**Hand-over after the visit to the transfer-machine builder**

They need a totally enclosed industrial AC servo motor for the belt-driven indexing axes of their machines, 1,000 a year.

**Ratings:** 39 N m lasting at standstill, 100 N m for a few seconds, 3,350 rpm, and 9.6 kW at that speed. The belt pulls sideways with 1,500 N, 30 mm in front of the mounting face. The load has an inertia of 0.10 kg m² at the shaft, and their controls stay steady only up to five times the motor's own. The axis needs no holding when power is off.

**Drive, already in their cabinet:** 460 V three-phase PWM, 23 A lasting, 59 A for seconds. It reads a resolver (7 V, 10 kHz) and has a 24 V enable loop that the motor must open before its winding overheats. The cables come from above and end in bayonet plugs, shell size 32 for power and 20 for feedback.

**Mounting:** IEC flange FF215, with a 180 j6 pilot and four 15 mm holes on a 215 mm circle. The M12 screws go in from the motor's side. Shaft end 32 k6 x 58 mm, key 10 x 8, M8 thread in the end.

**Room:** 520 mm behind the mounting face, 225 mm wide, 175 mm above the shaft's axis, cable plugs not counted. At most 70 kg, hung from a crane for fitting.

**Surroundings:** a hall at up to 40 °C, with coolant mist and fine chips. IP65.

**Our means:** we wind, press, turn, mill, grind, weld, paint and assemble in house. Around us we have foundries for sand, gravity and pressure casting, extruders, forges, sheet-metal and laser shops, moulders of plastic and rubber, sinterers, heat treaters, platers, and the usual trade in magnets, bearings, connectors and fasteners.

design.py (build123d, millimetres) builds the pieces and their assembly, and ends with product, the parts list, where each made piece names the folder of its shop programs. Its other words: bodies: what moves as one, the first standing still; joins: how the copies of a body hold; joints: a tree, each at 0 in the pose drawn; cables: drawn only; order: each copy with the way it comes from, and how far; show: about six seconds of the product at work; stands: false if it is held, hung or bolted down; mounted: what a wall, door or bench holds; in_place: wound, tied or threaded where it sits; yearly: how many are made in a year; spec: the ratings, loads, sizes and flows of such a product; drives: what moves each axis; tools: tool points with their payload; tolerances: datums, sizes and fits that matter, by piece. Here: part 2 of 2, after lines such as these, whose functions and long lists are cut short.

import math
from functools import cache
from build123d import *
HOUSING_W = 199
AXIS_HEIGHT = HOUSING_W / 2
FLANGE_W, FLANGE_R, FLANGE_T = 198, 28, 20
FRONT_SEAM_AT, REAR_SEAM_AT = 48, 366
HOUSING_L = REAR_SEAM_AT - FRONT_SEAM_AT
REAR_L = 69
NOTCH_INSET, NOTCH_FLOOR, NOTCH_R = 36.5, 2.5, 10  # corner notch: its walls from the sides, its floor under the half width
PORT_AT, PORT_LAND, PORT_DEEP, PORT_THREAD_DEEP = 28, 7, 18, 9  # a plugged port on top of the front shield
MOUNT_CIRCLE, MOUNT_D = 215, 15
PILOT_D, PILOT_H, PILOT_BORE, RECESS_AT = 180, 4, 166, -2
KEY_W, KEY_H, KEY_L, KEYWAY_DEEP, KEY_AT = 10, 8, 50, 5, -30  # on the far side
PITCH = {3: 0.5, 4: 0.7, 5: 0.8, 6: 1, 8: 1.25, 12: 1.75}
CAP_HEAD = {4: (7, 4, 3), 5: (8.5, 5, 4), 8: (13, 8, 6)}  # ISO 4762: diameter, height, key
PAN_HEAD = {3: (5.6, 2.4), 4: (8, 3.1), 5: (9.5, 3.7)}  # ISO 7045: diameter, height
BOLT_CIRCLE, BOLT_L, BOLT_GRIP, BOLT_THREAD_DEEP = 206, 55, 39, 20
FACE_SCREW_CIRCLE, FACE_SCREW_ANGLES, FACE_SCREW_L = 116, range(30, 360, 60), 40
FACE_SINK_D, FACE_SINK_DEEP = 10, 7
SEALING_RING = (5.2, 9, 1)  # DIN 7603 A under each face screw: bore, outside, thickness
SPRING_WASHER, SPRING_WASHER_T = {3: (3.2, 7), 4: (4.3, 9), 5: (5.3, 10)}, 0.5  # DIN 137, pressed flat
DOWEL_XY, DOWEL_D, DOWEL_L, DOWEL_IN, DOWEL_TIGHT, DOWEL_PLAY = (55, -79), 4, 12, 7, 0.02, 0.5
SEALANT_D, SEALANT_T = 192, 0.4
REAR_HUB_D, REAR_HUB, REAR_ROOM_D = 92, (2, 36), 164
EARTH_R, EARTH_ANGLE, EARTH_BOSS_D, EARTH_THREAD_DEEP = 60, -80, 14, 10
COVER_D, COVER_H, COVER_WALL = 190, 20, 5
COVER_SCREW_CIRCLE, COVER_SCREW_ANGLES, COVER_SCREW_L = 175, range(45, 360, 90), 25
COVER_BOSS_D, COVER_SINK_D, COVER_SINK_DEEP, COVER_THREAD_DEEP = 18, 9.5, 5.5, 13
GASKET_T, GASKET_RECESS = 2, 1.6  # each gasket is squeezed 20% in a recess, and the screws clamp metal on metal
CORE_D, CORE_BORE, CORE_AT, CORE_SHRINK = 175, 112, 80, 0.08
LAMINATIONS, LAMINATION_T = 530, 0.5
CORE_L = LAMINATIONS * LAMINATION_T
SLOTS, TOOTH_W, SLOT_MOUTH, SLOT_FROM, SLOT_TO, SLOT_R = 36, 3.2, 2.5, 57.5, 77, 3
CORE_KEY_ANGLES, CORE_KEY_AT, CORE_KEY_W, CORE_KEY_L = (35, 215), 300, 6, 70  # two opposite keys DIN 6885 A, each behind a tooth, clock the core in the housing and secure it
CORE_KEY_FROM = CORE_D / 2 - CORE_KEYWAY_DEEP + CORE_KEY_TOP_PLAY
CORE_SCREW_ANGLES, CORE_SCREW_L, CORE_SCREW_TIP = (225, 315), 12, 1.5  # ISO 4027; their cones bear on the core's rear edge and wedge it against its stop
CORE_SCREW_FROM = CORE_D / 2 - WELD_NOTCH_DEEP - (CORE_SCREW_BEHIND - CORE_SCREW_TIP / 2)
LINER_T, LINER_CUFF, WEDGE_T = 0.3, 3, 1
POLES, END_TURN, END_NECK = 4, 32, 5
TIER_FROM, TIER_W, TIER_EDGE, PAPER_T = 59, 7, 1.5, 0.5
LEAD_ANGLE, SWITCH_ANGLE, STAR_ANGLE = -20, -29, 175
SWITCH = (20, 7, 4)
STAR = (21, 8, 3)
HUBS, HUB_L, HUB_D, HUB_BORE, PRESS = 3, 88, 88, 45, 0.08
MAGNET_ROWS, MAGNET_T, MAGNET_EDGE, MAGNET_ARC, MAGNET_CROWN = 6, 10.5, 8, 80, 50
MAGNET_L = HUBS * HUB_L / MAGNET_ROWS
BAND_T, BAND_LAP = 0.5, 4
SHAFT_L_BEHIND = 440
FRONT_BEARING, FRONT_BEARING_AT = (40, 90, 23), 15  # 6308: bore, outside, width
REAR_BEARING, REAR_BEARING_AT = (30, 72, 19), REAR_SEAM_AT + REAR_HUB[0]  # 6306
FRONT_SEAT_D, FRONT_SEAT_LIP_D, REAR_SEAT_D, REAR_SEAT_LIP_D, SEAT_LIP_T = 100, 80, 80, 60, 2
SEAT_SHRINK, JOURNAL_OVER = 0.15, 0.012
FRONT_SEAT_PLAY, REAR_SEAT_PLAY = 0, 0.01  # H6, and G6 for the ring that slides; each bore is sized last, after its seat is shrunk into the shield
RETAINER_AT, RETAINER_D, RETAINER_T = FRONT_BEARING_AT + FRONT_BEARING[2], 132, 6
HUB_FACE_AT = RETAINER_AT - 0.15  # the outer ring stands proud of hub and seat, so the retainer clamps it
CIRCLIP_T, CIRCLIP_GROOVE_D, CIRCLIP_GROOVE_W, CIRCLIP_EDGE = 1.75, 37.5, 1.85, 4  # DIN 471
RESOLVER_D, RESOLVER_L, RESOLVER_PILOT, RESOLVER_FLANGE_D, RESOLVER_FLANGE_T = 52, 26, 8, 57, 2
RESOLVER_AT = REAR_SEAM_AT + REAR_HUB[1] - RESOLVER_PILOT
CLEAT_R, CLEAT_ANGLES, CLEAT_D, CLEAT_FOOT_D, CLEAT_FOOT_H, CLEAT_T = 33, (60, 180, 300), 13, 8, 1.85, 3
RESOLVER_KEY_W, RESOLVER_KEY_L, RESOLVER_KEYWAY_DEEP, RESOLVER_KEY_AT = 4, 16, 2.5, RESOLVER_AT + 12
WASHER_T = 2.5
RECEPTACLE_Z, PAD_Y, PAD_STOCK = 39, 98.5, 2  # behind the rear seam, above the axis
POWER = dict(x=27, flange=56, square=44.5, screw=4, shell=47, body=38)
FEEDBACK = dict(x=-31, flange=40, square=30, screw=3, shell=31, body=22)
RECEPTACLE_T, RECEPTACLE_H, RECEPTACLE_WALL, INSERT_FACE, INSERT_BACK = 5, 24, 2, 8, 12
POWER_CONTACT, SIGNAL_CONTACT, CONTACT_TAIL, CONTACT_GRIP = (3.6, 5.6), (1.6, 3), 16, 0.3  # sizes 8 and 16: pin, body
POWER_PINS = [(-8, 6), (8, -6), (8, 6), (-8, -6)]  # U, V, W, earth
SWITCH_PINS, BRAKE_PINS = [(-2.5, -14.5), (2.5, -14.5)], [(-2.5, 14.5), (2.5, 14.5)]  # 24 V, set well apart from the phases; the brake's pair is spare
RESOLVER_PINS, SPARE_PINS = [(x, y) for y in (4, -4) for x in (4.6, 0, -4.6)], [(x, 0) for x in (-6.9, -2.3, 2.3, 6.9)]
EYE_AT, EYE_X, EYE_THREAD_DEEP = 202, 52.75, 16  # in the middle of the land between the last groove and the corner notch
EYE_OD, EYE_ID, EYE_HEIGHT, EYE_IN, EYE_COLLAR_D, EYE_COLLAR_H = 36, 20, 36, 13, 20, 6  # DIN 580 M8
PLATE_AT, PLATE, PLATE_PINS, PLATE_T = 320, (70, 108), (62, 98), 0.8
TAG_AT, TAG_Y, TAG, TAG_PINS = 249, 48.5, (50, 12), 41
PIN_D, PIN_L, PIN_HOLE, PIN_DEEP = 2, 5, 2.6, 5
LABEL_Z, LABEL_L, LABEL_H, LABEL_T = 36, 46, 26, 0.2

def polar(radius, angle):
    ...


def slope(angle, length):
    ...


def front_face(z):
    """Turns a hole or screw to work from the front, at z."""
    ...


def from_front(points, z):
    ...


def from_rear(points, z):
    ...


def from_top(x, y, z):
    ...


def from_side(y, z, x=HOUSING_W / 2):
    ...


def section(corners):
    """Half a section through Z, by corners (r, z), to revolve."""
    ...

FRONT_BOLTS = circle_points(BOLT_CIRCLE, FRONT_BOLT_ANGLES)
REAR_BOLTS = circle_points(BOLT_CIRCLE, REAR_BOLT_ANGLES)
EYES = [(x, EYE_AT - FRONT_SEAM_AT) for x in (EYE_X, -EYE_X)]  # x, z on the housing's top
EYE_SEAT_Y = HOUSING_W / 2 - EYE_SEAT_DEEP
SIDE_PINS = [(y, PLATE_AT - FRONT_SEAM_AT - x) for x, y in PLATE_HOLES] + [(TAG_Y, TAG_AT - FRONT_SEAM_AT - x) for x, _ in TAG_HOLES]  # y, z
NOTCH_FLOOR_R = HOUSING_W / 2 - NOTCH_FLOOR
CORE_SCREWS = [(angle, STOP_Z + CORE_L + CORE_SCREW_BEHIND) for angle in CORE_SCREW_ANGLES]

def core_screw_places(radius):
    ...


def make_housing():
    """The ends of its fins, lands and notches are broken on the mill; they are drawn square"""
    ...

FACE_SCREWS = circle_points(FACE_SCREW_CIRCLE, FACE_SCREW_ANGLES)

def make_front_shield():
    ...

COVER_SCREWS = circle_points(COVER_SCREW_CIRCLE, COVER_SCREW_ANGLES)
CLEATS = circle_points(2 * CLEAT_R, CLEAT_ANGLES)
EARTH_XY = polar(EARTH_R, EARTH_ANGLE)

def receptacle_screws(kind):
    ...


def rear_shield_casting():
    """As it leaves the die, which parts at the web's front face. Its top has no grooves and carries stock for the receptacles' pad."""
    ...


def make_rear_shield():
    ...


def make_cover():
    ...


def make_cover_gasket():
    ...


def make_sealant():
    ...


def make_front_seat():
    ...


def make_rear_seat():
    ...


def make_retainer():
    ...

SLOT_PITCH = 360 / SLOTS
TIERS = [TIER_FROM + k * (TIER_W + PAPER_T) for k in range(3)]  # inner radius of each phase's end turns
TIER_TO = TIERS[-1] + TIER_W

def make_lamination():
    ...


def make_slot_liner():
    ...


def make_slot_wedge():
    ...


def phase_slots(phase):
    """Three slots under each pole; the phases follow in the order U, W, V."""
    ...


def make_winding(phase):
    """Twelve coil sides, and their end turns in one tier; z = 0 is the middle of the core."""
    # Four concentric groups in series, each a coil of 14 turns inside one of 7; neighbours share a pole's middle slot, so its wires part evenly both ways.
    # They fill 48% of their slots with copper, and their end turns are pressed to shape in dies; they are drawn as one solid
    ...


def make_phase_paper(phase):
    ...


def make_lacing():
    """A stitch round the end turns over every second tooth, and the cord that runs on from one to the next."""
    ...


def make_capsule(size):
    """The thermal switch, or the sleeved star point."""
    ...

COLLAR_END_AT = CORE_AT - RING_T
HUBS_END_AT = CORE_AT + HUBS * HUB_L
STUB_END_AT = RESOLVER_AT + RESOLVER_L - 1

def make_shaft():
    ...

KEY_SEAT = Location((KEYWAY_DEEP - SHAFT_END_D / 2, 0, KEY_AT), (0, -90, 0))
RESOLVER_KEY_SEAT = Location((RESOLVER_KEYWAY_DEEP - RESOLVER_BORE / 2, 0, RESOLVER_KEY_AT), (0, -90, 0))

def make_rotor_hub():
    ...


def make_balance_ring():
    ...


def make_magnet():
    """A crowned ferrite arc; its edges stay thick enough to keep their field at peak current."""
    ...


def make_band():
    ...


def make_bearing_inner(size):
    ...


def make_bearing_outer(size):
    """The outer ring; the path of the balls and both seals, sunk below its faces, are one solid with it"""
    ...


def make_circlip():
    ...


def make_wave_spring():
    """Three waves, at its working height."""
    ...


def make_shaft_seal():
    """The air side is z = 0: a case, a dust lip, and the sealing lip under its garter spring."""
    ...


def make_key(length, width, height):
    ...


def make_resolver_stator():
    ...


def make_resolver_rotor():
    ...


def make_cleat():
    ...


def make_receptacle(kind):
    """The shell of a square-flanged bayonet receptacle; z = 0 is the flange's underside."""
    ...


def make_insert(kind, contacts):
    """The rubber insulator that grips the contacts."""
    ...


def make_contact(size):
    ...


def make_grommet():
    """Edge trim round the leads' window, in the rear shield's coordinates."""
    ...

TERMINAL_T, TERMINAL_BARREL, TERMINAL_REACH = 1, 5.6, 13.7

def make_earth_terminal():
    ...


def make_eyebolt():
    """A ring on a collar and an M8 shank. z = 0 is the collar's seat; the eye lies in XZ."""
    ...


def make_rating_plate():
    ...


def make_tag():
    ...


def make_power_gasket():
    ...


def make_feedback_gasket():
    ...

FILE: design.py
def make_label():
    """A film that follows the near wall of the rear shield's top notch, in that shield's coordinates."""
    wall, top = FLANGE_W / 2 - NOTCH_INSET, PAD_Y - 1
    with BuildPart() as label:
        with BuildSketch(Plane(from_side(top - LABEL_H / 2, LABEL_Z, wall - 5))):
            RectangleRounded(LABEL_L, LABEL_H, 2)
        extrude(amount=15)
        add(Pos(LABEL_T, 0, 0) * rear_shield_casting(), mode=Mode.INTERSECT)
        add(rear_shield_casting(), mode=Mode.SUBTRACT)
    return label.part


# ---------------------------------------------------------------- standard fasteners

def shank(size, length):
    return [(0, -length), (0.4 * size, -length), (size / 2, 0.1 * size - length), (size / 2, 0)]


def make_cap_screw(size, length):
    head, height, key = CAP_HEAD[size]
    with BuildPart() as screw:
        revolve(section([*shank(size, length), (head / 2, 0), (head / 2, 0.9 * height), (head / 2 - 0.1 * height, height), (0, height)]), axis=Axis.Z)
        with BuildSketch(Plane.XY.offset(height)):
            RegularPolygon(key / 2, 6, major_radius=False)
        extrude(amount=-0.55 * height, mode=Mode.SUBTRACT)
    return screw.part


def make_pan_screw(size, length):
    head, height = PAN_HEAD[size]
    with BuildPart() as screw:
        revolve(section([*shank(size, length), (head / 2, 0), (head / 2, height, 0.55 * height), (0, height)]), axis=Axis.Z)
        with BuildSketch(Plane.XY.offset(height)):
            Rectangle(0.5 * head, 0.2 * size)
            Rectangle(0.2 * size, 0.5 * head)
        extrude(amount=-0.6 * height, mode=Mode.SUBTRACT)
    return screw.part


def make_set_screw(size, length, tip=None):
    """With a flat point, or a 90 degree cone that ends in a flat of the diameter tip."""
    point = [(0, -length), (tip / 2, -length), (size / 2, (size - tip) / 2 - length), (size / 2, 0)] if tip else shank(size, length)
    with BuildPart() as screw:
        revolve(section([*point, (0, 0)]), axis=Axis.Z)
        with BuildSketch():
            RegularPolygon(size / 4, 6, major_radius=False)
        extrude(amount=-0.4 * size, mode=Mode.SUBTRACT)
    return screw.part


def make_nut(size, flats, height):
    corner = flats / math.sqrt(3)
    c = slope(30, corner - flats / 2)
    with BuildPart() as nut:
        with BuildSketch():
            RegularPolygon(flats / 2, 6, major_radius=False)
        extrude(amount=height)
        revolve(section([(size / 2, 0), (flats / 2, 0), (corner + 0.1, c), (corner + 0.1, height - c), (flats / 2, height), (size / 2, height)]), axis=Axis.Z, mode=Mode.INTERSECT)
    return nut.part


def make_lock_nut():
    """ISO 7040 M12."""
    with BuildPart() as nut:
        add(make_nut(12, 18, 10.8))
        revolve(section([(6, 10.8), (8.45, 10.8), (8.45, 14.4, 1.3), (6, 14.4)]), axis=Axis.Z)
    return nut.part


def make_washer(bore, outside, thickness):
    with BuildPart() as washer:
        with BuildSketch():
            Circle(outside / 2)
            Circle(bore / 2, mode=Mode.SUBTRACT)
        extrude(amount=thickness)
    return washer.part


def make_dowel():
    with BuildPart() as dowel:
        Cylinder(DOWEL_D / 2, DOWEL_L, align=(Align.CENTER, Align.CENTER, Align.MIN))
        chamfer(dowel.edges().filter_by(GeomType.CIRCLE), 0.4)
    return dowel.part


def make_grooved_pin():
    with BuildPart() as pin:
        revolve(section([*shank(PIN_D, PIN_L), (1.75, 0), (1.75, 1.2, 1.1), (0, 1.2)]), axis=Axis.Z)
    return pin.part


# ---------------------------------------------------------------- assembly

MOTOR = Plane(origin=(0, 0, AXIS_HEIGHT), x_dir=(0, -1, 0), z_dir=(-1, 0, 0)).location


def at(station, turn=0):
    return MOTOR * Location((0, 0, station), (0, 0, turn))


HOUSING, REAR = at(FRONT_SEAM_AT), at(REAR_SEAM_AT)
COVER = REAR * Pos(0, 0, REAR_L)
IN_RECESS = Pos(0, 0, -(GASKET_RECESS + GASKET_T) / 2)  # a gasket in its recess under z = 0, drawn at its free thickness
ON_WASHER = Pos(0, 0, SPRING_WASHER_T)
POWER_PLACE, FEEDBACK_PLACE = (REAR * from_top(kind["x"], PAD_Y, RECEPTACLE_Z) for kind in (POWER, FEEDBACK))
EARTH_PLACE = REAR * Location((*EARTH_XY, REAR_HUB[1]), (0, 0, EARTH_ANGLE + 90))
END_TURNS_AT = (CORE_AT - END_TURN, CORE_AT + CORE_L + END_NECK)
END_FACE_AT = CORE_AT + CORE_L + END_TURN
TIER_MIDDLE = (TIER_FROM + TIER_TO) / 2
CLEAT_HEAD_Z = REAR_HUB[1] + RESOLVER_FLANGE_T + CLEAT_T

if __name__ == "__main__":
    lamination, liner, wedge, magnet, hub, ring = make_lamination(), make_slot_liner(), make_slot_wedge(), make_magnet(), make_rotor_hub(), make_balance_ring()
    inner_paper, outer_paper, lacing, sealant, dowel = make_phase_paper(0), make_phase_paper(1), make_lacing(), make_sealant(), make_dowel()
    bolt, face_screw, cover_screw, cleat_screw = make_cap_screw(8, BOLT_L), make_cap_screw(5, FACE_SCREW_L), make_cap_screw(5, COVER_SCREW_L), make_cap_screw(4, 12)
    power_screw, feedback_screw, power_contact, signal_contact = make_pan_screw(4, 14), make_pan_screw(3, 12), make_contact(POWER_CONTACT), make_contact(SIGNAL_CONTACT)
    cleat, eyebolt, pin = make_cleat(), make_eyebolt(), make_grooved_pin()
    core_key, core_screw, sealing_ring = make_key(CORE_KEY_L, CORE_KEY_W, CORE_KEY_W), make_set_screw(6, CORE_SCREW_L, CORE_SCREW_TIP), make_washer(*SEALING_RING)
    washer = {size: make_washer(*diameters, SPRING_WASHER_T) for size, diameters in SPRING_WASHER.items()}
    assembly = Compound(children=[
        HOUSING * make_housing(),  # Housing-1
        at(0) * make_front_shield(),  # Front shield-1
        REAR * make_rear_shield(),  # Rear shield-1
        COVER * make_cover(),  # Cover-1
        COVER * Pos(0, 0, GASKET_RECESS) * IN_RECESS * make_cover_gasket(),  # Cover gasket-1
        HOUSING * sealant,  # Front sealant-1
        at(REAR_SEAM_AT - SEALANT_T) * sealant,  # Rear sealant-1
        *[HOUSING * Pos(*DOWEL_XY, z) * dowel for z in (DOWEL_IN - DOWEL_L, HOUSING_L - DOWEL_IN)],  # Dowel
        *[MOTOR * place * bolt for place in from_front(FRONT_BOLTS, FRONT_SEAM_AT - BOLT_GRIP)],  # Front bolt
        *[REAR * place * bolt for place in from_rear(REAR_BOLTS, BOLT_GRIP)],  # Rear bolt
        *[COVER * place * cover_screw for place in from_rear(COVER_SCREWS, COVER_H - COVER_SINK_DEEP)],  # Cover screw
        MOTOR * from_top(0, FLANGE_W / 2 - 0.2, PORT_AT) * make_set_screw(6, 6),  # Port plug-1
        *[HOUSING * place * core_screw for place in core_screw_places(CORE_SCREW_FROM + CORE_SCREW_L)],  # Core screw
        *[at(CORE_AT + k * LAMINATION_T) * lamination for k in range(LAMINATIONS)],  # Lamination
        *[at(CORE_KEY_AT, angle) * from_side(0, 0, CORE_KEY_FROM) * core_key for angle in CORE_KEY_ANGLES],  # Core key
        *[at(CORE_AT - LINER_CUFF, k * SLOT_PITCH) * liner for k in range(SLOTS)],  # Slot liner
        *[at(CORE_AT + CORE_L / 2, k * SLOT_PITCH) * from_side(0, 0, SLOT_FROM) * wedge for k in range(SLOTS)],  # Slot wedge
        at(CORE_AT + CORE_L / 2) * make_winding(0),  # Winding U-1
        at(CORE_AT + CORE_L / 2) * make_winding(1),  # Winding V-1
        at(CORE_AT + CORE_L / 2) * make_winding(2),  # Winding W-1
        *[at(station) * inner_paper for station in END_TURNS_AT],  # Inner phase paper
        *[at(station) * outer_paper for station in END_TURNS_AT],  # Outer phase paper
        *[at(station) * lacing for station in END_TURNS_AT],  # Lacing
        at(END_FACE_AT, STAR_ANGLE) * Pos(TIER_MIDDLE, 0) * make_capsule(STAR),  # Star point-1
        at(END_FACE_AT, SWITCH_ANGLE) * Pos(TIER_MIDDLE, 0) * make_capsule(SWITCH),  # Thermal switch-1
        at(0) * make_shaft(),  # Shaft-1
        at(0) * KEY_SEAT * make_key(KEY_L, KEY_W, KEY_H),  # Key-1
        at(0) * RESOLVER_KEY_SEAT * make_key(RESOLVER_KEY_L, RESOLVER_KEY_W, RESOLVER_KEY_W),  # Resolver key-1
        *[at(CORE_AT + k * HUB_L) * hub for k in range(HUBS)],  # Rotor hub
        *[at(station) * ring for station in (COLLAR_END_AT, HUBS_END_AT)],  # Balance ring
        *[at(CORE_AT + row * MAGNET_L, pole * 360 / POLES + row * SLOT_PITCH / MAGNET_ROWS) * magnet for row in range(MAGNET_ROWS) for pole in range(POLES)],  # Magnet
        at(CORE_AT - BAND_LAP) * make_band(),  # Band-1
        MOTOR * front_face(HUB_FACE_AT) * make_front_seat(),  # Front seat-1
        at(FRONT_BEARING_AT) * make_bearing_inner(FRONT_BEARING),  # Front bearing inner-1
        at(FRONT_BEARING_AT) * make_bearing_outer(FRONT_BEARING),  # Front bearing outer-1
        at(FRONT_BEARING_AT - CIRCLIP_T) * make_circlip(),  # Circlip-1
        at(RETAINER_AT) * make_retainer(),  # Retainer-1
        *[MOTOR * place * sealing_ring for place in from_front(FACE_SCREWS, RECESS_AT + FACE_SINK_DEEP)],  # Sealing ring
        *[MOTOR * place * face_screw for place in from_front(FACE_SCREWS, RECESS_AT + FACE_SINK_DEEP - SEALING_RING[2])],  # Face screw
        at(RECESS_AT) * make_shaft_seal(),  # Shaft seal-1
        at(REAR_BEARING_AT) * make_rear_seat(),  # Rear seat-1
        at(REAR_BEARING_AT) * make_bearing_inner(REAR_BEARING),  # Rear bearing inner-1
        at(REAR_BEARING_AT) * make_bearing_outer(REAR_BEARING),  # Rear bearing outer-1
        at(REAR_BEARING_AT + REAR_BEARING[2]) * make_wave_spring(),  # Wave spring-1
        at(RESOLVER_AT) * make_resolver_stator(),  # Resolver stator-1
        at(RESOLVER_AT) * make_resolver_rotor(),  # Resolver rotor-1
        at(RESOLVER_AT + RESOLVER_L) * make_washer(13, 24, WASHER_T),  # Resolver washer-1
        at(RESOLVER_AT + RESOLVER_L + WASHER_T) * make_lock_nut(),  # Resolver nut-1
        *[REAR * place * cleat for place in from_front(CLEATS, CLEAT_HEAD_Z)],  # Cleat
        *[REAR * place * washer[4] for place in from_rear(CLEATS, CLEAT_HEAD_Z)],  # Cleat washer
        *[REAR * place * ON_WASHER * cleat_screw for place in from_rear(CLEATS, CLEAT_HEAD_Z)],  # Cleat screw
        REAR * make_grommet(),  # Grommet-1
        EARTH_PLACE * make_earth_terminal(),  # Earth terminal-1
        EARTH_PLACE * Pos(0, 0, TERMINAL_T) * washer[5],  # Earth washer-1
        EARTH_PLACE * Pos(0, 0, TERMINAL_T) * ON_WASHER * make_pan_screw(5, 10),  # Earth screw-1
        POWER_PLACE * IN_RECESS * make_power_gasket(),  # Power gasket-1
        POWER_PLACE * make_receptacle(POWER),  # Power receptacle-1
        POWER_PLACE * make_insert(POWER, [(POWER_CONTACT, POWER_PINS), (SIGNAL_CONTACT, SWITCH_PINS + BRAKE_PINS)]),  # Power insert-1
        *[POWER_PLACE * Pos(*spot) * power_contact for spot in POWER_PINS],  # Power contact
        *[POWER_PLACE * Pos(*spot) * signal_contact for spot in SWITCH_PINS + BRAKE_PINS],  # Auxiliary contact
        *[POWER_PLACE * Pos(*spot, RECEPTACLE_T) * washer[4] for spot in receptacle_screws(POWER)],  # Power washer
        *[POWER_PLACE * Pos(*spot, RECEPTACLE_T) * ON_WASHER * power_screw for spot in receptacle_screws(POWER)],  # Power screw
        FEEDBACK_PLACE * IN_RECESS * make_feedback_gasket(),  # Feedback gasket-1
        FEEDBACK_PLACE * make_receptacle(FEEDBACK),  # Feedback receptacle-1
        FEEDBACK_PLACE * make_insert(FEEDBACK, [(SIGNAL_CONTACT, RESOLVER_PINS + SPARE_PINS)]),  # Feedback insert-1
        *[FEEDBACK_PLACE * Pos(*spot) * signal_contact for spot in RESOLVER_PINS + SPARE_PINS],  # Feedback contact
        *[FEEDBACK_PLACE * Pos(*spot, RECEPTACLE_T) * washer[3] for spot in receptacle_screws(FEEDBACK)],  # Feedback washer
        *[FEEDBACK_PLACE * Pos(*spot, RECEPTACLE_T) * ON_WASHER * feedback_screw for spot in receptacle_screws(FEEDBACK)],  # Feedback screw
        *[HOUSING * from_top(x, EYE_SEAT_Y, z) * eyebolt for x, z in EYES],  # Eyebolt
        MOTOR * from_side(0, PLATE_AT) * make_rating_plate(),  # Rating plate-1
        MOTOR * from_side(TAG_Y, TAG_AT) * make_tag(),  # Tag-1
        *[HOUSING * from_side(y, z, HOUSING_W / 2 + PLATE_T) * pin for y, z in SIDE_PINS],  # Grooved pin
        REAR * make_label(),  # Label-1
    ])


def copies(name, count):
    return [f"{name}-{k + 1}" for k in range(count)]


def each(names, way, travel):
    """One step of the order for each copy."""
    return [{"put": [name], "from": way, "travel": travel} for name in names]


def put(names, way, travel):
    return {"put": names, "from": way, "travel": travel}


def phase_steps(phase):
    """A phase's coils, and the wedges that close its slots."""
    return [{"put": [WINDINGS[phase]], "in_place": "wound"}, put([WEDGES[slot] for slot in phase_slots(phase)], BACK, STROKE)]


def radial(angle):
    """The way out from the axis, in the product's frame."""
    across, up = polar(1, angle)
    return [0, round(-across, 4), round(up, 4)]


def thread(male, size, start, end):
    return {"male": male, "d": size, "pitch": PITCH[size], "from": start, "to": end}


def limits(diameter, z, size):
    """The tolerance of a round face about Z."""
    return {"at": [diameter / 2, 0, z], "size": size}


def seat_bands(bearing, play, outside):
    return [limits(outside + SEAT_SHRINK, bearing[2] / 2, "h6"), limits(bearing[1] + play, bearing[2] / 2, "H6")]


def spot(place, point=(0, 0, 0), way=(0, 0, 1)):
    """A point of a cable and its direction there, both given in the coordinates of place."""
    where = (place * Pos(*point)).position
    heading = ((place * Pos(*point) * Pos(*way)).position - where).normalized()
    return ["frame", [round(v, 2) for v in where], [round(v, 3) for v in heading]]


def round_room(radius, angle, z):
    """A lead on its way down round the rear room."""
    return spot(REAR, (*polar(radius, angle), z), (*polar(1, angle - 90), 0))


def forward(radius, angle, z):
    return spot(REAR, (*polar(radius, angle), z), (0, 0, -1))


def from_contact(place, pin):
    return [spot(place, (*pin, -CONTACT_TAIL), (0, 0, -1)), spot(place, (*pin, -CONTACT_TAIL - 3), (0, 0, -1))]


def cable(diameter, colour, *points):
    return {"d": diameter, "finish": f"{colour} plastic", "through": list(points)}


END_FACE_Z = END_FACE_AT - REAR_SEAM_AT
FRONT, BACK, UP, NEAR, FAR = [1, 0, 0], [-1, 0, 0], [0, 0, 1], [0, -1, 0], [0, 1, 0]
SHEETS, LINERS, WEDGES = copies("Lamination", LAMINATIONS), copies("Slot liner", SLOTS), copies("Slot wedge", SLOTS)
WINDINGS, PAPERS = ["Winding U-1", "Winding V-1", "Winding W-1"], copies("Inner phase paper", 2) + copies("Outer phase paper", 2)
MAGNETS, ROTOR_HUBS, RINGS = copies("Magnet", POLES * MAGNET_ROWS), copies("Rotor hub", HUBS), copies("Balance ring", 2)
POWER_CONTACTS, FEEDBACK_CONTACTS = copies("Power contact", 4) + copies("Auxiliary contact", 4), copies("Feedback contact", 10)
PINS, CORE_SET_SCREWS, CORE_KEYS = copies("Grooved pin", len(SIDE_PINS)), copies("Core screw", len(CORE_SCREWS)), copies("Core key", len(CORE_KEY_ANGLES))
STROKE, ROTOR_STROKE = 360, 480  # what goes along the core starts clear of end turns and housing
BLACK = "#1c1b1f paint"
FRONT_BEARING_NAME, REAR_BEARING_NAME = "deep groove ball bearing 6308-2RS C3, 40 x 90 x 23, seals and grease for 150 C", "deep groove ball bearing 6306-2RS C3, 30 x 72 x 19, seals and grease for 150 C"
RESOLVER_NAME = "frameless brushless resolver, size 21, bore 17, 7 V 10 kHz"
POWER_NAME, FEEDBACK_NAME = "bayonet box-mount receptacle, shell 32, 8 ways, 600 V 46 A, IP67", "bayonet box-mount receptacle, shell 20, 10 ways, 250 V 13 A, IP67"
WIRE_NAME = "enamelled copper wire 1.12 mm, class H, inverter grade, 5 in hand, 84 turns"

product = {
    "name": "Brushless AC servo motor, 460 V, 39 N m",
    "yearly": 1000,
    "pieces": {
        "Housing": {"folder": "housing", "material": "aluminium 6063-T6", "finish": BLACK,
                    "threads": [thread(False, 8, [x, EYE_SEAT_Y, z], [x, EYE_SEAT_Y - EYE_THREAD_DEEP, z]) for x, z in EYES]
                    + [thread(False, 6, [*polar(NOTCH_FLOOR_R, angle), z], [*polar(CORE_D / 2, angle), z]) for angle, z in CORE_SCREWS]},
        "Front shield": {"folder": "front_shield", "material": "aluminium A356", "finish": BLACK},  # flange face and pilot are masked and stay bright
        "Rear shield": {"folder": "rear_shield", "material": "aluminium A356", "finish": BLACK},
        "Cover": {"folder": "cover", "material": "aluminium A356", "finish": BLACK},
        "Cover gasket": {"folder": "cover_gasket", "material": "rubber NBR", "finish": "black rubber"},
        "Power gasket": {"folder": "power_gasket", "material": "rubber NBR", "finish": "black rubber"},
        "Feedback gasket": {"folder": "feedback_gasket", "material": "rubber NBR", "finish": "black rubber"},
        "Lamination": {"folder": "lamination", "material": "electrical steel M400-50A", "finish": "steel"},
        # Liners and wedges are polyester film faced with aramid paper, class F
        "Slot liner": {"folder": "slot_liner", "material": "PET", "finish": "#ece6d2 plastic"},
        "Slot wedge": {"folder": "slot_wedge", "material": "PET", "finish": "#ece6d2 plastic"},
        "Shaft": {"folder": "shaft", "material": "steel C45", "finish": "bright steel", "threads": [thread(True, 12, [0, 0, STUB_END_AT + 3], [0, 0, SHAFT_L_BEHIND])]},
        "Rotor hub": {"folder": "rotor_hub", "material": "structural steel S355", "finish": "steel"},
        "Balance ring": {"folder": "balance_ring", "material": "stainless steel 303", "finish": "stainless steel"},
        "Front seat": {"folder": "front_seat", "material": "steel C45", "finish": "bright steel"},
        "Rear seat": {"folder": "rear_seat", "material": "steel C45", "finish": "bright steel"},
        "Retainer": {"folder": "retainer", "material": "mild steel S235", "finish": "zinc steel"},
        "Cleat": {"folder": "cleat", "material": "free-cutting steel 11SMnPb30", "finish": "zinc steel"},
        "Rating plate": {"folder": "rating_plate", "material": "aluminium 5052-H32", "finish": "aluminium"},
        "Tag": {"folder": "tag", "material": "brass C260", "finish": "brass"},
        **{f"Winding {phase}": {"bought": f"{WIRE_NAME}, phase {phase}", "material": "copper", "finish": "copper", "grams": 3060} for phase in "UVW"},
        "Inner phase paper": {"bought": "aramid paper tape 27 x 0.5, 420 long", "material": "aramid paper", "finish": "#ece6d2 plastic", "grams": 4.7},
        "Outer phase paper": {"bought": "aramid paper tape 27 x 0.5, 470 long", "material": "aramid paper", "finish": "#ece6d2 plastic", "grams": 5.3},
        "Lacing": {"bought": "polyester lacing cord 1.5", "material": "polyester cord", "finish": "white plastic", "grams": 3},
        "Star point": {"bought": "copper splice sleeve 16 mm2, in glass braid", "material": "copper", "finish": "copper", "grams": 4},
        "Thermal switch": {"bought": "bimetal winding thermostat 140 C, opens when hot, 250 V 2.5 A", "material": "steel", "finish": "white plastic", "grams": 2},
        "Magnet": {"bought": "La-Co ferrite arc magnet, Br 0.45 T, HcJ 400 kA/m, R54.5 x R44 x 44", "material": "ferrite", "finish": "dark grey ceramic", "grams": 153},
        "Band": {"bought": "glass banding tape in epoxy resin, 20 x 0.25", "material": "glass fibre", "finish": "#c9b777 plastic", "grams": 90},
        "Front bearing inner": {"bought": FRONT_BEARING_NAME, "material": "bearing steel", "finish": "bright steel", "grams": 170},
        "Front bearing outer": {"bought": FRONT_BEARING_NAME, "material": "bearing steel", "finish": "bright steel", "grams": 470},
        "Rear bearing inner": {"bought": REAR_BEARING_NAME, "material": "bearing steel", "finish": "bright steel", "grams": 90},
        "Rear bearing outer": {"bought": REAR_BEARING_NAME, "material": "bearing steel", "finish": "bright steel", "grams": 260},
        "Circlip": {"bought": "shaft circlip DIN 471 40 x 1.75, groove 37.5 x 1.85", "material": "spring steel", "finish": "blackened spring steel", "grams": 6},
        "Wave spring": {"bought": "wave spring washer for bearing 6306, 71.6 x 61.5 x 0.8, free height 6, 200 N", "material": "spring steel", "finish": "bright steel", "grams": 6.6},
        "Shaft seal": {"bought": "rotary shaft seal 32 x 45 x 7, type AS, hydrogenated nbr for 150 C", "material": "rubber NBR", "finish": "#5fb3a8 rubber", "grams": 12},
        "Key": {"bought": "parallel key DIN6885 A 10 x 8 x 50, steel C45", "material": "steel C45", "finish": "bright steel", "grams": 30},
        "Core key": {"bought": "parallel key DIN6885 A 6 x 6 x 70, steel C45", "material": "steel C45", "finish": "bright steel", "grams": 19},
        "Resolver key": {"bought": "parallel key DIN6885 A 4 x 4 x 16, steel C45", "material": "steel C45", "finish": "bright steel", "grams": 2},
        "Resolver stator": {"bought": RESOLVER_NAME, "material": "steel", "finish": "stainless steel", "grams": 200},
        "Resolver rotor": {"bought": RESOLVER_NAME, "material": "steel", "finish": "steel", "grams": 95},
        "Power receptacle": {"bought": POWER_NAME, "material": "aluminium", "finish": "#2b2622 paint", "grams": 45},
        "Power insert": {"bought": POWER_NAME, "material": "rubber CR", "finish": "black rubber", "grams": 28},
        "Feedback receptacle": {"bought": FEEDBACK_NAME, "material": "aluminium", "finish": "#2b2622 paint", "grams": 28},
        "Feedback insert": {"bought": FEEDBACK_NAME, "material": "rubber CR", "finish": "black rubber", "grams": 8},
        "Power contact": {"bought": "crimp pin contact, size 8, 46 A", "material": "brass", "finish": "gold", "grams": 5},
        "Auxiliary contact": {"bought": "crimp pin contact, size 16, 13 A", "material": "brass", "finish": "gold", "grams": 1.4},
        "Feedback contact": {"bought": "crimp pin contact, size 16, 13 A", "material": "brass", "finish": "gold", "grams": 1.4},
        "Earth terminal": {"bought": "tinned crimp lug for 4 mm2 wire, 5.3 eye", "material": "copper, tinned", "finish": "tin", "grams": 1.4},
        "Front sealant": {"bought": "silicone flange sealant, blue", "material": "silicone", "finish": "#8fb8e6 rubber", "grams": 2},
        "Rear sealant": {"bought": "silicone flange sealant, black", "material": "silicone", "finish": "black rubber", "grams": 2},
        "Eyebolt": {"bought": "lifting eyebolt DIN 580 M8, 140 kg upright, 95 kg at 45 degrees", "material": "steel", "finish": "blackened steel", "grams": 60, "threads": [thread(True, 8, [0, 0, 0], [0, 0, -EYE_IN])]},
        "Label": {"bought": "self-adhesive polyester label 46 x 26", "material": "PET", "finish": "white plastic", "grams": 0.3},
        "Grooved pin": {"bought": "grooved pin 2 x 5, round head, steel, ISO 8746", "material": "mild steel", "finish": "zinc steel", "grams": 0.18},
        "Front bolt": {"bought": f"ISO4762 M8x{BOLT_L}", "finish": "zinc steel"},
        "Rear bolt": {"bought": f"ISO4762 M8x{BOLT_L}", "finish": "zinc steel"},
        "Face screw": {"bought": f"ISO4762 M5x{FACE_SCREW_L}", "finish": "zinc steel"},
        "Cover screw": {"bought": f"ISO4762 M5x{COVER_SCREW_L}", "finish": "zinc steel"},
        "Cleat screw": {"bought": "ISO4762 M4x12"},
        "Earth screw": {"bought": "ISO7045 M5x10", "finish": "zinc steel"},
        "Power screw": {"bought": "ISO7045 M4x14", "finish": "blackened steel"},
        "Feedback screw": {"bought": "ISO7045 M3x12", "finish": "blackened steel"},
        "Port plug": {"bought": "ISO4026 M6x6", "finish": "zinc steel"},
        "Core screw": {"bought": f"set screw with cone point, ISO 4027, M6 x {CORE_SCREW_L}, 45H", "material": "steel", "finish": "blackened steel", "grams": 1.8,
                       "threads": [thread(True, 6, [0, 0, 0], [0, 0, (6 - CORE_SCREW_TIP) / 2 - CORE_SCREW_L])]},
        "Sealing ring": {"bought": "copper sealing ring DIN 7603 A 5 x 9 x 1", "material": "copper", "finish": "copper", "grams": 0.4},
        "Grommet": {"bought": "silicone edge trim for an 8 mm wall, 105 long", "material": "silicone", "finish": "black rubber", "grams": 2},
        **{f"{name} washer": {"bought": f"DIN137 M{size}", "finish": "blackened steel"} for name, size in (("Cleat", 4), ("Earth", 5), ("Power", 4), ("Feedback", 3))},
        "Resolver washer": {"bought": "ISO7089 M12"},
        "Resolver nut": {"bought": "ISO7040 M12"},
        "Dowel": {"bought": f"ISO2338 {DOWEL_D}x{DOWEL_L}"},
    },
    "bodies": {
        "frame": ["Housing-1"],
        "rotor": ["Shaft-1", "Key-1", "Resolver key-1", *ROTOR_HUBS, *RINGS, *MAGNETS, "Band-1", "Front bearing inner-1", "Rear bearing inner-1", "Circlip-1", "Resolver rotor-1", "Resolver washer-1", "Resolver nut-1"],
    },
    "joins": [
        *[[a, b, "weld"] for a, b in zip(SHEETS, SHEETS[1:])],  # four laser seams, in the notches
        *[[sheet, "Housing-1", "press"] for sheet in (SHEETS[0], SHEETS[-1])],
        # It is a bonded shrink fit: housing and stator are both at 150 C when they are joined, on a centring mandrel, over heat-conducting epoxy for 180 C,
        # and stay so until it has cured. The film fills the hot gap, so the housing grips the core at every running temperature; keys and set screws secure it
        *[[name, "Housing-1", "glue"] for name in CORE_KEYS],  # driven into their keyways with epoxy for 180 C
        # The stator is dipped and baked, and the varnish bonds each liner to all sheets
        *[[name, SHEETS[0], "glue"] for name in LINERS],
        *[[lining[slot], name, "glue"] for phase, name in enumerate(WINDINGS) for slot in phase_slots(phase) for lining in (LINERS, WEDGES)],
        *[[name, "Winding V-1", "glue"] for name in PAPERS + ["Thermal switch-1"]],
        *[[name, winding, "tie"] for name in copies("Lacing", 2) for winding in WINDINGS],
        *[["Star point-1", winding, "solder"] for winding in WINDINGS],  # the three coil ends are brazed in the sleeve by torch
        *[[name, "Shaft-1", "press"] for name in [*ROTOR_HUBS, *RINGS, "Front bearing inner-1", "Rear bearing inner-1"]],  # shrunk on
        ["Key-1", "Shaft-1", "press"], ["Resolver key-1", "Shaft-1", "press"],
        *[[name, ROTOR_HUBS[k * HUBS // len(MAGNETS)], "glue"] for k, name in enumerate(MAGNETS)],  # epoxy for 180 C
        *[["Band-1", name, "glue"] for name in RINGS],  # its resin also bonds it to the magnets
        ["Circlip-1", "Shaft-1", "snap"],
        # Each seat goes into its shield at 180 C, and its bore is sized last
        ["Front seat-1", "Front shield-1", "press"], ["Rear seat-1", "Rear shield-1", "press"], ["Shaft seal-1", "Front shield-1", "press"],
        ["Front sealant-1", "Housing-1", "glue"], ["Rear sealant-1", "Housing-1", "glue"], ["Label-1", "Rear shield-1", "glue"],
        *[[name, "Housing-1", "glue"] for name in CORE_SET_SCREWS], ["Port plug-1", "Front shield-1", "glue"],  # thread sealant seals and locks them
        *[[name, "Housing-1", "press"] for name in copies("Dowel", 2)],
        *[[name, "Housing-1", "press"] for name in PINS],  # their ridges, 2.15 across, are drawn plain
        # A contact snaps behind a shoulder in its insert, and a tool takes it out again
        *[[name, "Power insert-1", "press"] for name in POWER_CONTACTS],
        *[[name, "Feedback insert-1", "press"] for name in FEEDBACK_CONTACTS],
    ],
    "tolerances": {
        "Front shield": {"features": [limits(FRONT_SEAT_D, FRONT_BEARING_AT + FRONT_BEARING[2] / 2, "H6")]},
        "Rear shield": {"features": [limits(REAR_SEAT_D, REAR_HUB[0] + REAR_BEARING[2] / 2, "H6")]},
        "Front seat": {"features": seat_bands(FRONT_BEARING, FRONT_SEAT_PLAY, FRONT_SEAT_D)},
        "Rear seat": {"features": seat_bands(REAR_BEARING, REAR_SEAT_PLAY, REAR_SEAT_D)},
    },
    "joints": [{"name": "rotor", "type": "hinge", "on": "frame", "moves": "rotor", "at": [-FRONT_BEARING_AT - FRONT_BEARING[2] / 2, 0, AXIS_HEIGHT], "axis": FRONT}],
    # 84 turns a phase and 6.2 mWb a pole give 2.1 N m/A cold and 1.7 with the magnets at 125 C: 39 N m at 23 A, 100 N m at 59 A.
    # At 3350 rpm the cold motor induces 430 V between lines, and its lasting torque is 27 N m (9.6 kW).
    # All three windings and all magnets drive, and 39 N m is the lasting torque at standstill
    "drives": [{"joint": "rotor", "by": ["Winding U-1", "Magnet-1"], "rated": 39, "peak": 100, "speed": 3350 * 6, "brake": False}],
    "tools": [{"on": "Shaft-1", "at": [-KEY_AT, 0, AXIS_HEIGHT], "payload_kg": 150}],  # no mass, but a side load of 1500 N on the shaft

    # Supply: the cabinet's fused PWM drive, 3 x 460 V, 23 A, 59 A for seconds, on three size 8 contacts; 4 mm2 leads to the windings, which meet in the star point.
    # Earth: the fourth size 8 contact, 4 mm2 to the rear shield's bare boss; housing, front shield, cover and receptacles are screwed to it on bare faces.
    # Thermal switch: the drive's 24 V enable loop, on two size 16 contacts; it opens at 140 C and the drive stops.
    # Resolver: 7 V 10 kHz, 50 mA from the drive; excitation, sine and cosine, a pair each, on the feedback receptacle.
    # The motor has no brake, fan or board; the emergency stop cuts the drive in the cabinet.
    # Leads are insulated for 180 C and laced to the end turns; they pass the grommet before the rear shield is seated, and their slack isn't drawn
    "cables": [
        *[
            cable(3.8, colour, *from_contact(POWER_PLACE, pin), round_room(radius, 35, z), round_room(radius, LEAD_ANGLE + 16, z),
                  forward(radius, LEAD_ANGLE, z - 15), forward(max(radius, TIERS[k] + 1), LEAD_ANGLE, END_FACE_Z))
            for k, (colour, pin, radius, z) in enumerate(zip(("red", "white", "black"), POWER_PINS, (61, 67, 73), (38, 44, 38)))
        ],
        cable(3.8, "#7fb52a", *from_contact(POWER_PLACE, POWER_PINS[3]), round_room(56, 40, 50), round_room(56, -5, 50), round_room(58, -42, 42),
              spot(EARTH_PLACE, (TERMINAL_REACH, 0, TERMINAL_BARREL / 2), (-1, 0, 0))),
        *[
            cable(1.6, "blue", *from_contact(POWER_PLACE, pin), round_room(radius, 40, 55), round_room(radius, SWITCH_ANGLE + 10, 55),
                  forward(radius, SWITCH_ANGLE, 43), forward(radius, SWITCH_ANGLE, END_FACE_Z + SWITCH[2]))
            for pin, radius in zip(SWITCH_PINS, (65, 71))
        ],
        *[
            cable(1.3, colour, *from_contact(FEEDBACK_PLACE, pin),
                  spot(at(RESOLVER_AT + RESOLVER_L - 5 - pin[1] / 2, 120 - 2 * pin[0]), (RESOLVER_D / 2, 0, 0), (-1, 0, 0)))
            for pin, colour in zip(RESOLVER_PINS, ("white", "red", "yellow", "orange", "black", "blue"))
        ],
    ],
    "order": [
        {"group": "stator", "steps": [
            {"put": SHEETS[:1]}, *each(SHEETS[1:], BACK, 2),
            put(LINERS, BACK, STROKE),
            # Coils are wound on a former and drawn into the slots, a phase and its wedges at a time, with paper laid between the phases
            *phase_steps(0), {"put": PAPERS[:2], "in_place": "wound"},
            *phase_steps(1), {"put": PAPERS[2:], "in_place": "wound"},
            *phase_steps(2),
            put(["Star point-1", "Thermal switch-1"], BACK, 10),
            {"put": copies("Lacing", 2), "in_place": "tied"},
        ]},
        {"group": "front shield", "steps": [{"put": ["Front shield-1"]}, put(["Front seat-1"], BACK, 45)]},
        {"group": "rotor", "steps": [
            {"put": ["Shaft-1"]}, *each([RINGS[0], *ROTOR_HUBS], BACK, SHAFT_L_BEHIND - COLLAR_END_AT + 5),
            *[put([name], radial(k * 360 / POLES), 40) for k, name in enumerate(MAGNETS)],
            put(RINGS[1:], BACK, 100),
            {"put": ["Band-1"], "in_place": "wound"},  # then cured, ground to size, balanced and magnetised
            put(["Retainer-1"], FRONT, 110),
            put(["Front bearing inner-1", "Front bearing outer-1"], FRONT, 100),
            put(["Circlip-1"], FRONT, 80),
            put(["Rear bearing inner-1", "Rear bearing outer-1"], BACK, 70),
            put(["Resolver key-1"], FAR, 10),
            put(["@front shield"], FRONT, 120),  # warmed
            put(copies("Sealing ring", 6), FRONT, 15), put(copies("Face screw", 6), FRONT, 55),
        ]},
        {"group": "rear shield", "steps": [{"put": ["Rear shield-1"]}, put(["Rear seat-1"], FRONT, 35), put(["Wave spring-1"], FRONT, 35),
                                           {"put": ["Grommet-1"], "in_place": "opened"}]},
        {"group": "power", "steps": [{"put": ["Power receptacle-1", "Power insert-1"]}, put(POWER_CONTACTS, [0, 0, -1], 40)]},
        {"group": "feedback", "steps": [{"put": ["Feedback receptacle-1", "Feedback insert-1"]}, put(FEEDBACK_CONTACTS, [0, 0, -1], 40)]},
        {"put": ["Housing-1"]},
        *[{"put": [name], "path": [[-2 * CORE_KEY_W * v for v in radial(angle)], [-1.5 * CORE_KEY_L, 0, 0]]} for name, angle in zip(CORE_KEYS, CORE_KEY_ANGLES)],
        put(["@stator"], BACK, STROKE),  # over the keys, with its leads toward the rear shield's window
        *[put([name], radial(angle), 20) for name, (angle, _) in zip(CORE_SET_SCREWS, CORE_SCREWS)],
        put(["Dowel-1"], FRONT, 15), put(["Dowel-2"], BACK, 15),
        {"put": ["Front sealant-1"], "in_place": "poured"},  # each sealant is a bead from a cartridge, which its shield presses flat
        put(["@rotor"], FRONT, ROTOR_STROKE),  # on a guide, against the magnets' pull
        put(copies("Front bolt", 8), FRONT, 75),
        {"put": ["Rear sealant-1"], "in_place": "poured"},
        put(["@rear shield"], BACK, 80),
        put(copies("Rear bolt", 4), BACK, 95),
        put(["Resolver stator-1", "Resolver rotor-1"], BACK, 50),
        *each(["Resolver washer-1", "Resolver nut-1"], BACK, 25),
        put(copies("Cleat", 3), BACK, 40), put(copies("Cleat washer", 3), BACK, 40), put(copies("Cleat screw", 3), BACK, 45),
        *each(["Earth terminal-1", "Earth washer-1", "Earth screw-1"], BACK, 50),
        put(["Power gasket-1", "Feedback gasket-1"], UP, 10),
        *each(["@power", "@feedback"], UP, 25),
        put(copies("Power washer", 4) + copies("Feedback washer", 4), UP, 25),
        put(copies("Power screw", 4) + copies("Feedback screw", 4), UP, 40),
        {"group": "cover", "steps": [{"put": ["Cover-1"]}, put(["Cover gasket-1"], FRONT, 10)]}, put(["@cover"], BACK, 10),
        put(copies("Cover screw", 4), BACK, 35),
        put(["Shaft seal-1"], FRONT, 70),
        put(["Key-1"], FAR, 15),
        put(["Port plug-1"], UP, 15),
        put(["Rating plate-1", "Tag-1", "Label-1"], NEAR, 45),
        put(PINS, NEAR, 10),
        put(copies("Eyebolt", 2), UP, 20),  # tightened down, with both eyes in line across the motor; shims for this are fitted as needed and aren't drawn
    ],
    "show": [
        {"move": {"rotor": 90}, "seconds": 0.8}, {"move": {"rotor": 180}, "seconds": 0.8}, {"move": {"rotor": -180}, "seconds": 1.4},
        {"move": {"rotor": 1440}, "seconds": 3, "steady": True},
    ],
    "stands": False, "mounted": ["Front shield-1"],  # it works bolted to a machine by its flange, with four M12
    "spec": {
        "grams": 62000, "size": [513, 199, None], "volts": 460, "watts": 9600, "ip": 65,
        "mates": [["Front shield-1", f"PCD {MOUNT_CIRCLE}"], ["Shaft-1", "M8"]],
        "loads": [{"on": "Shaft-1", "newtons": 1500, "way": [0, 0, -1], "at": [-KEY_AT, 0, AXIS_HEIGHT]}, {"joint": "rotor", "newton_metres": 100}],
    },
}
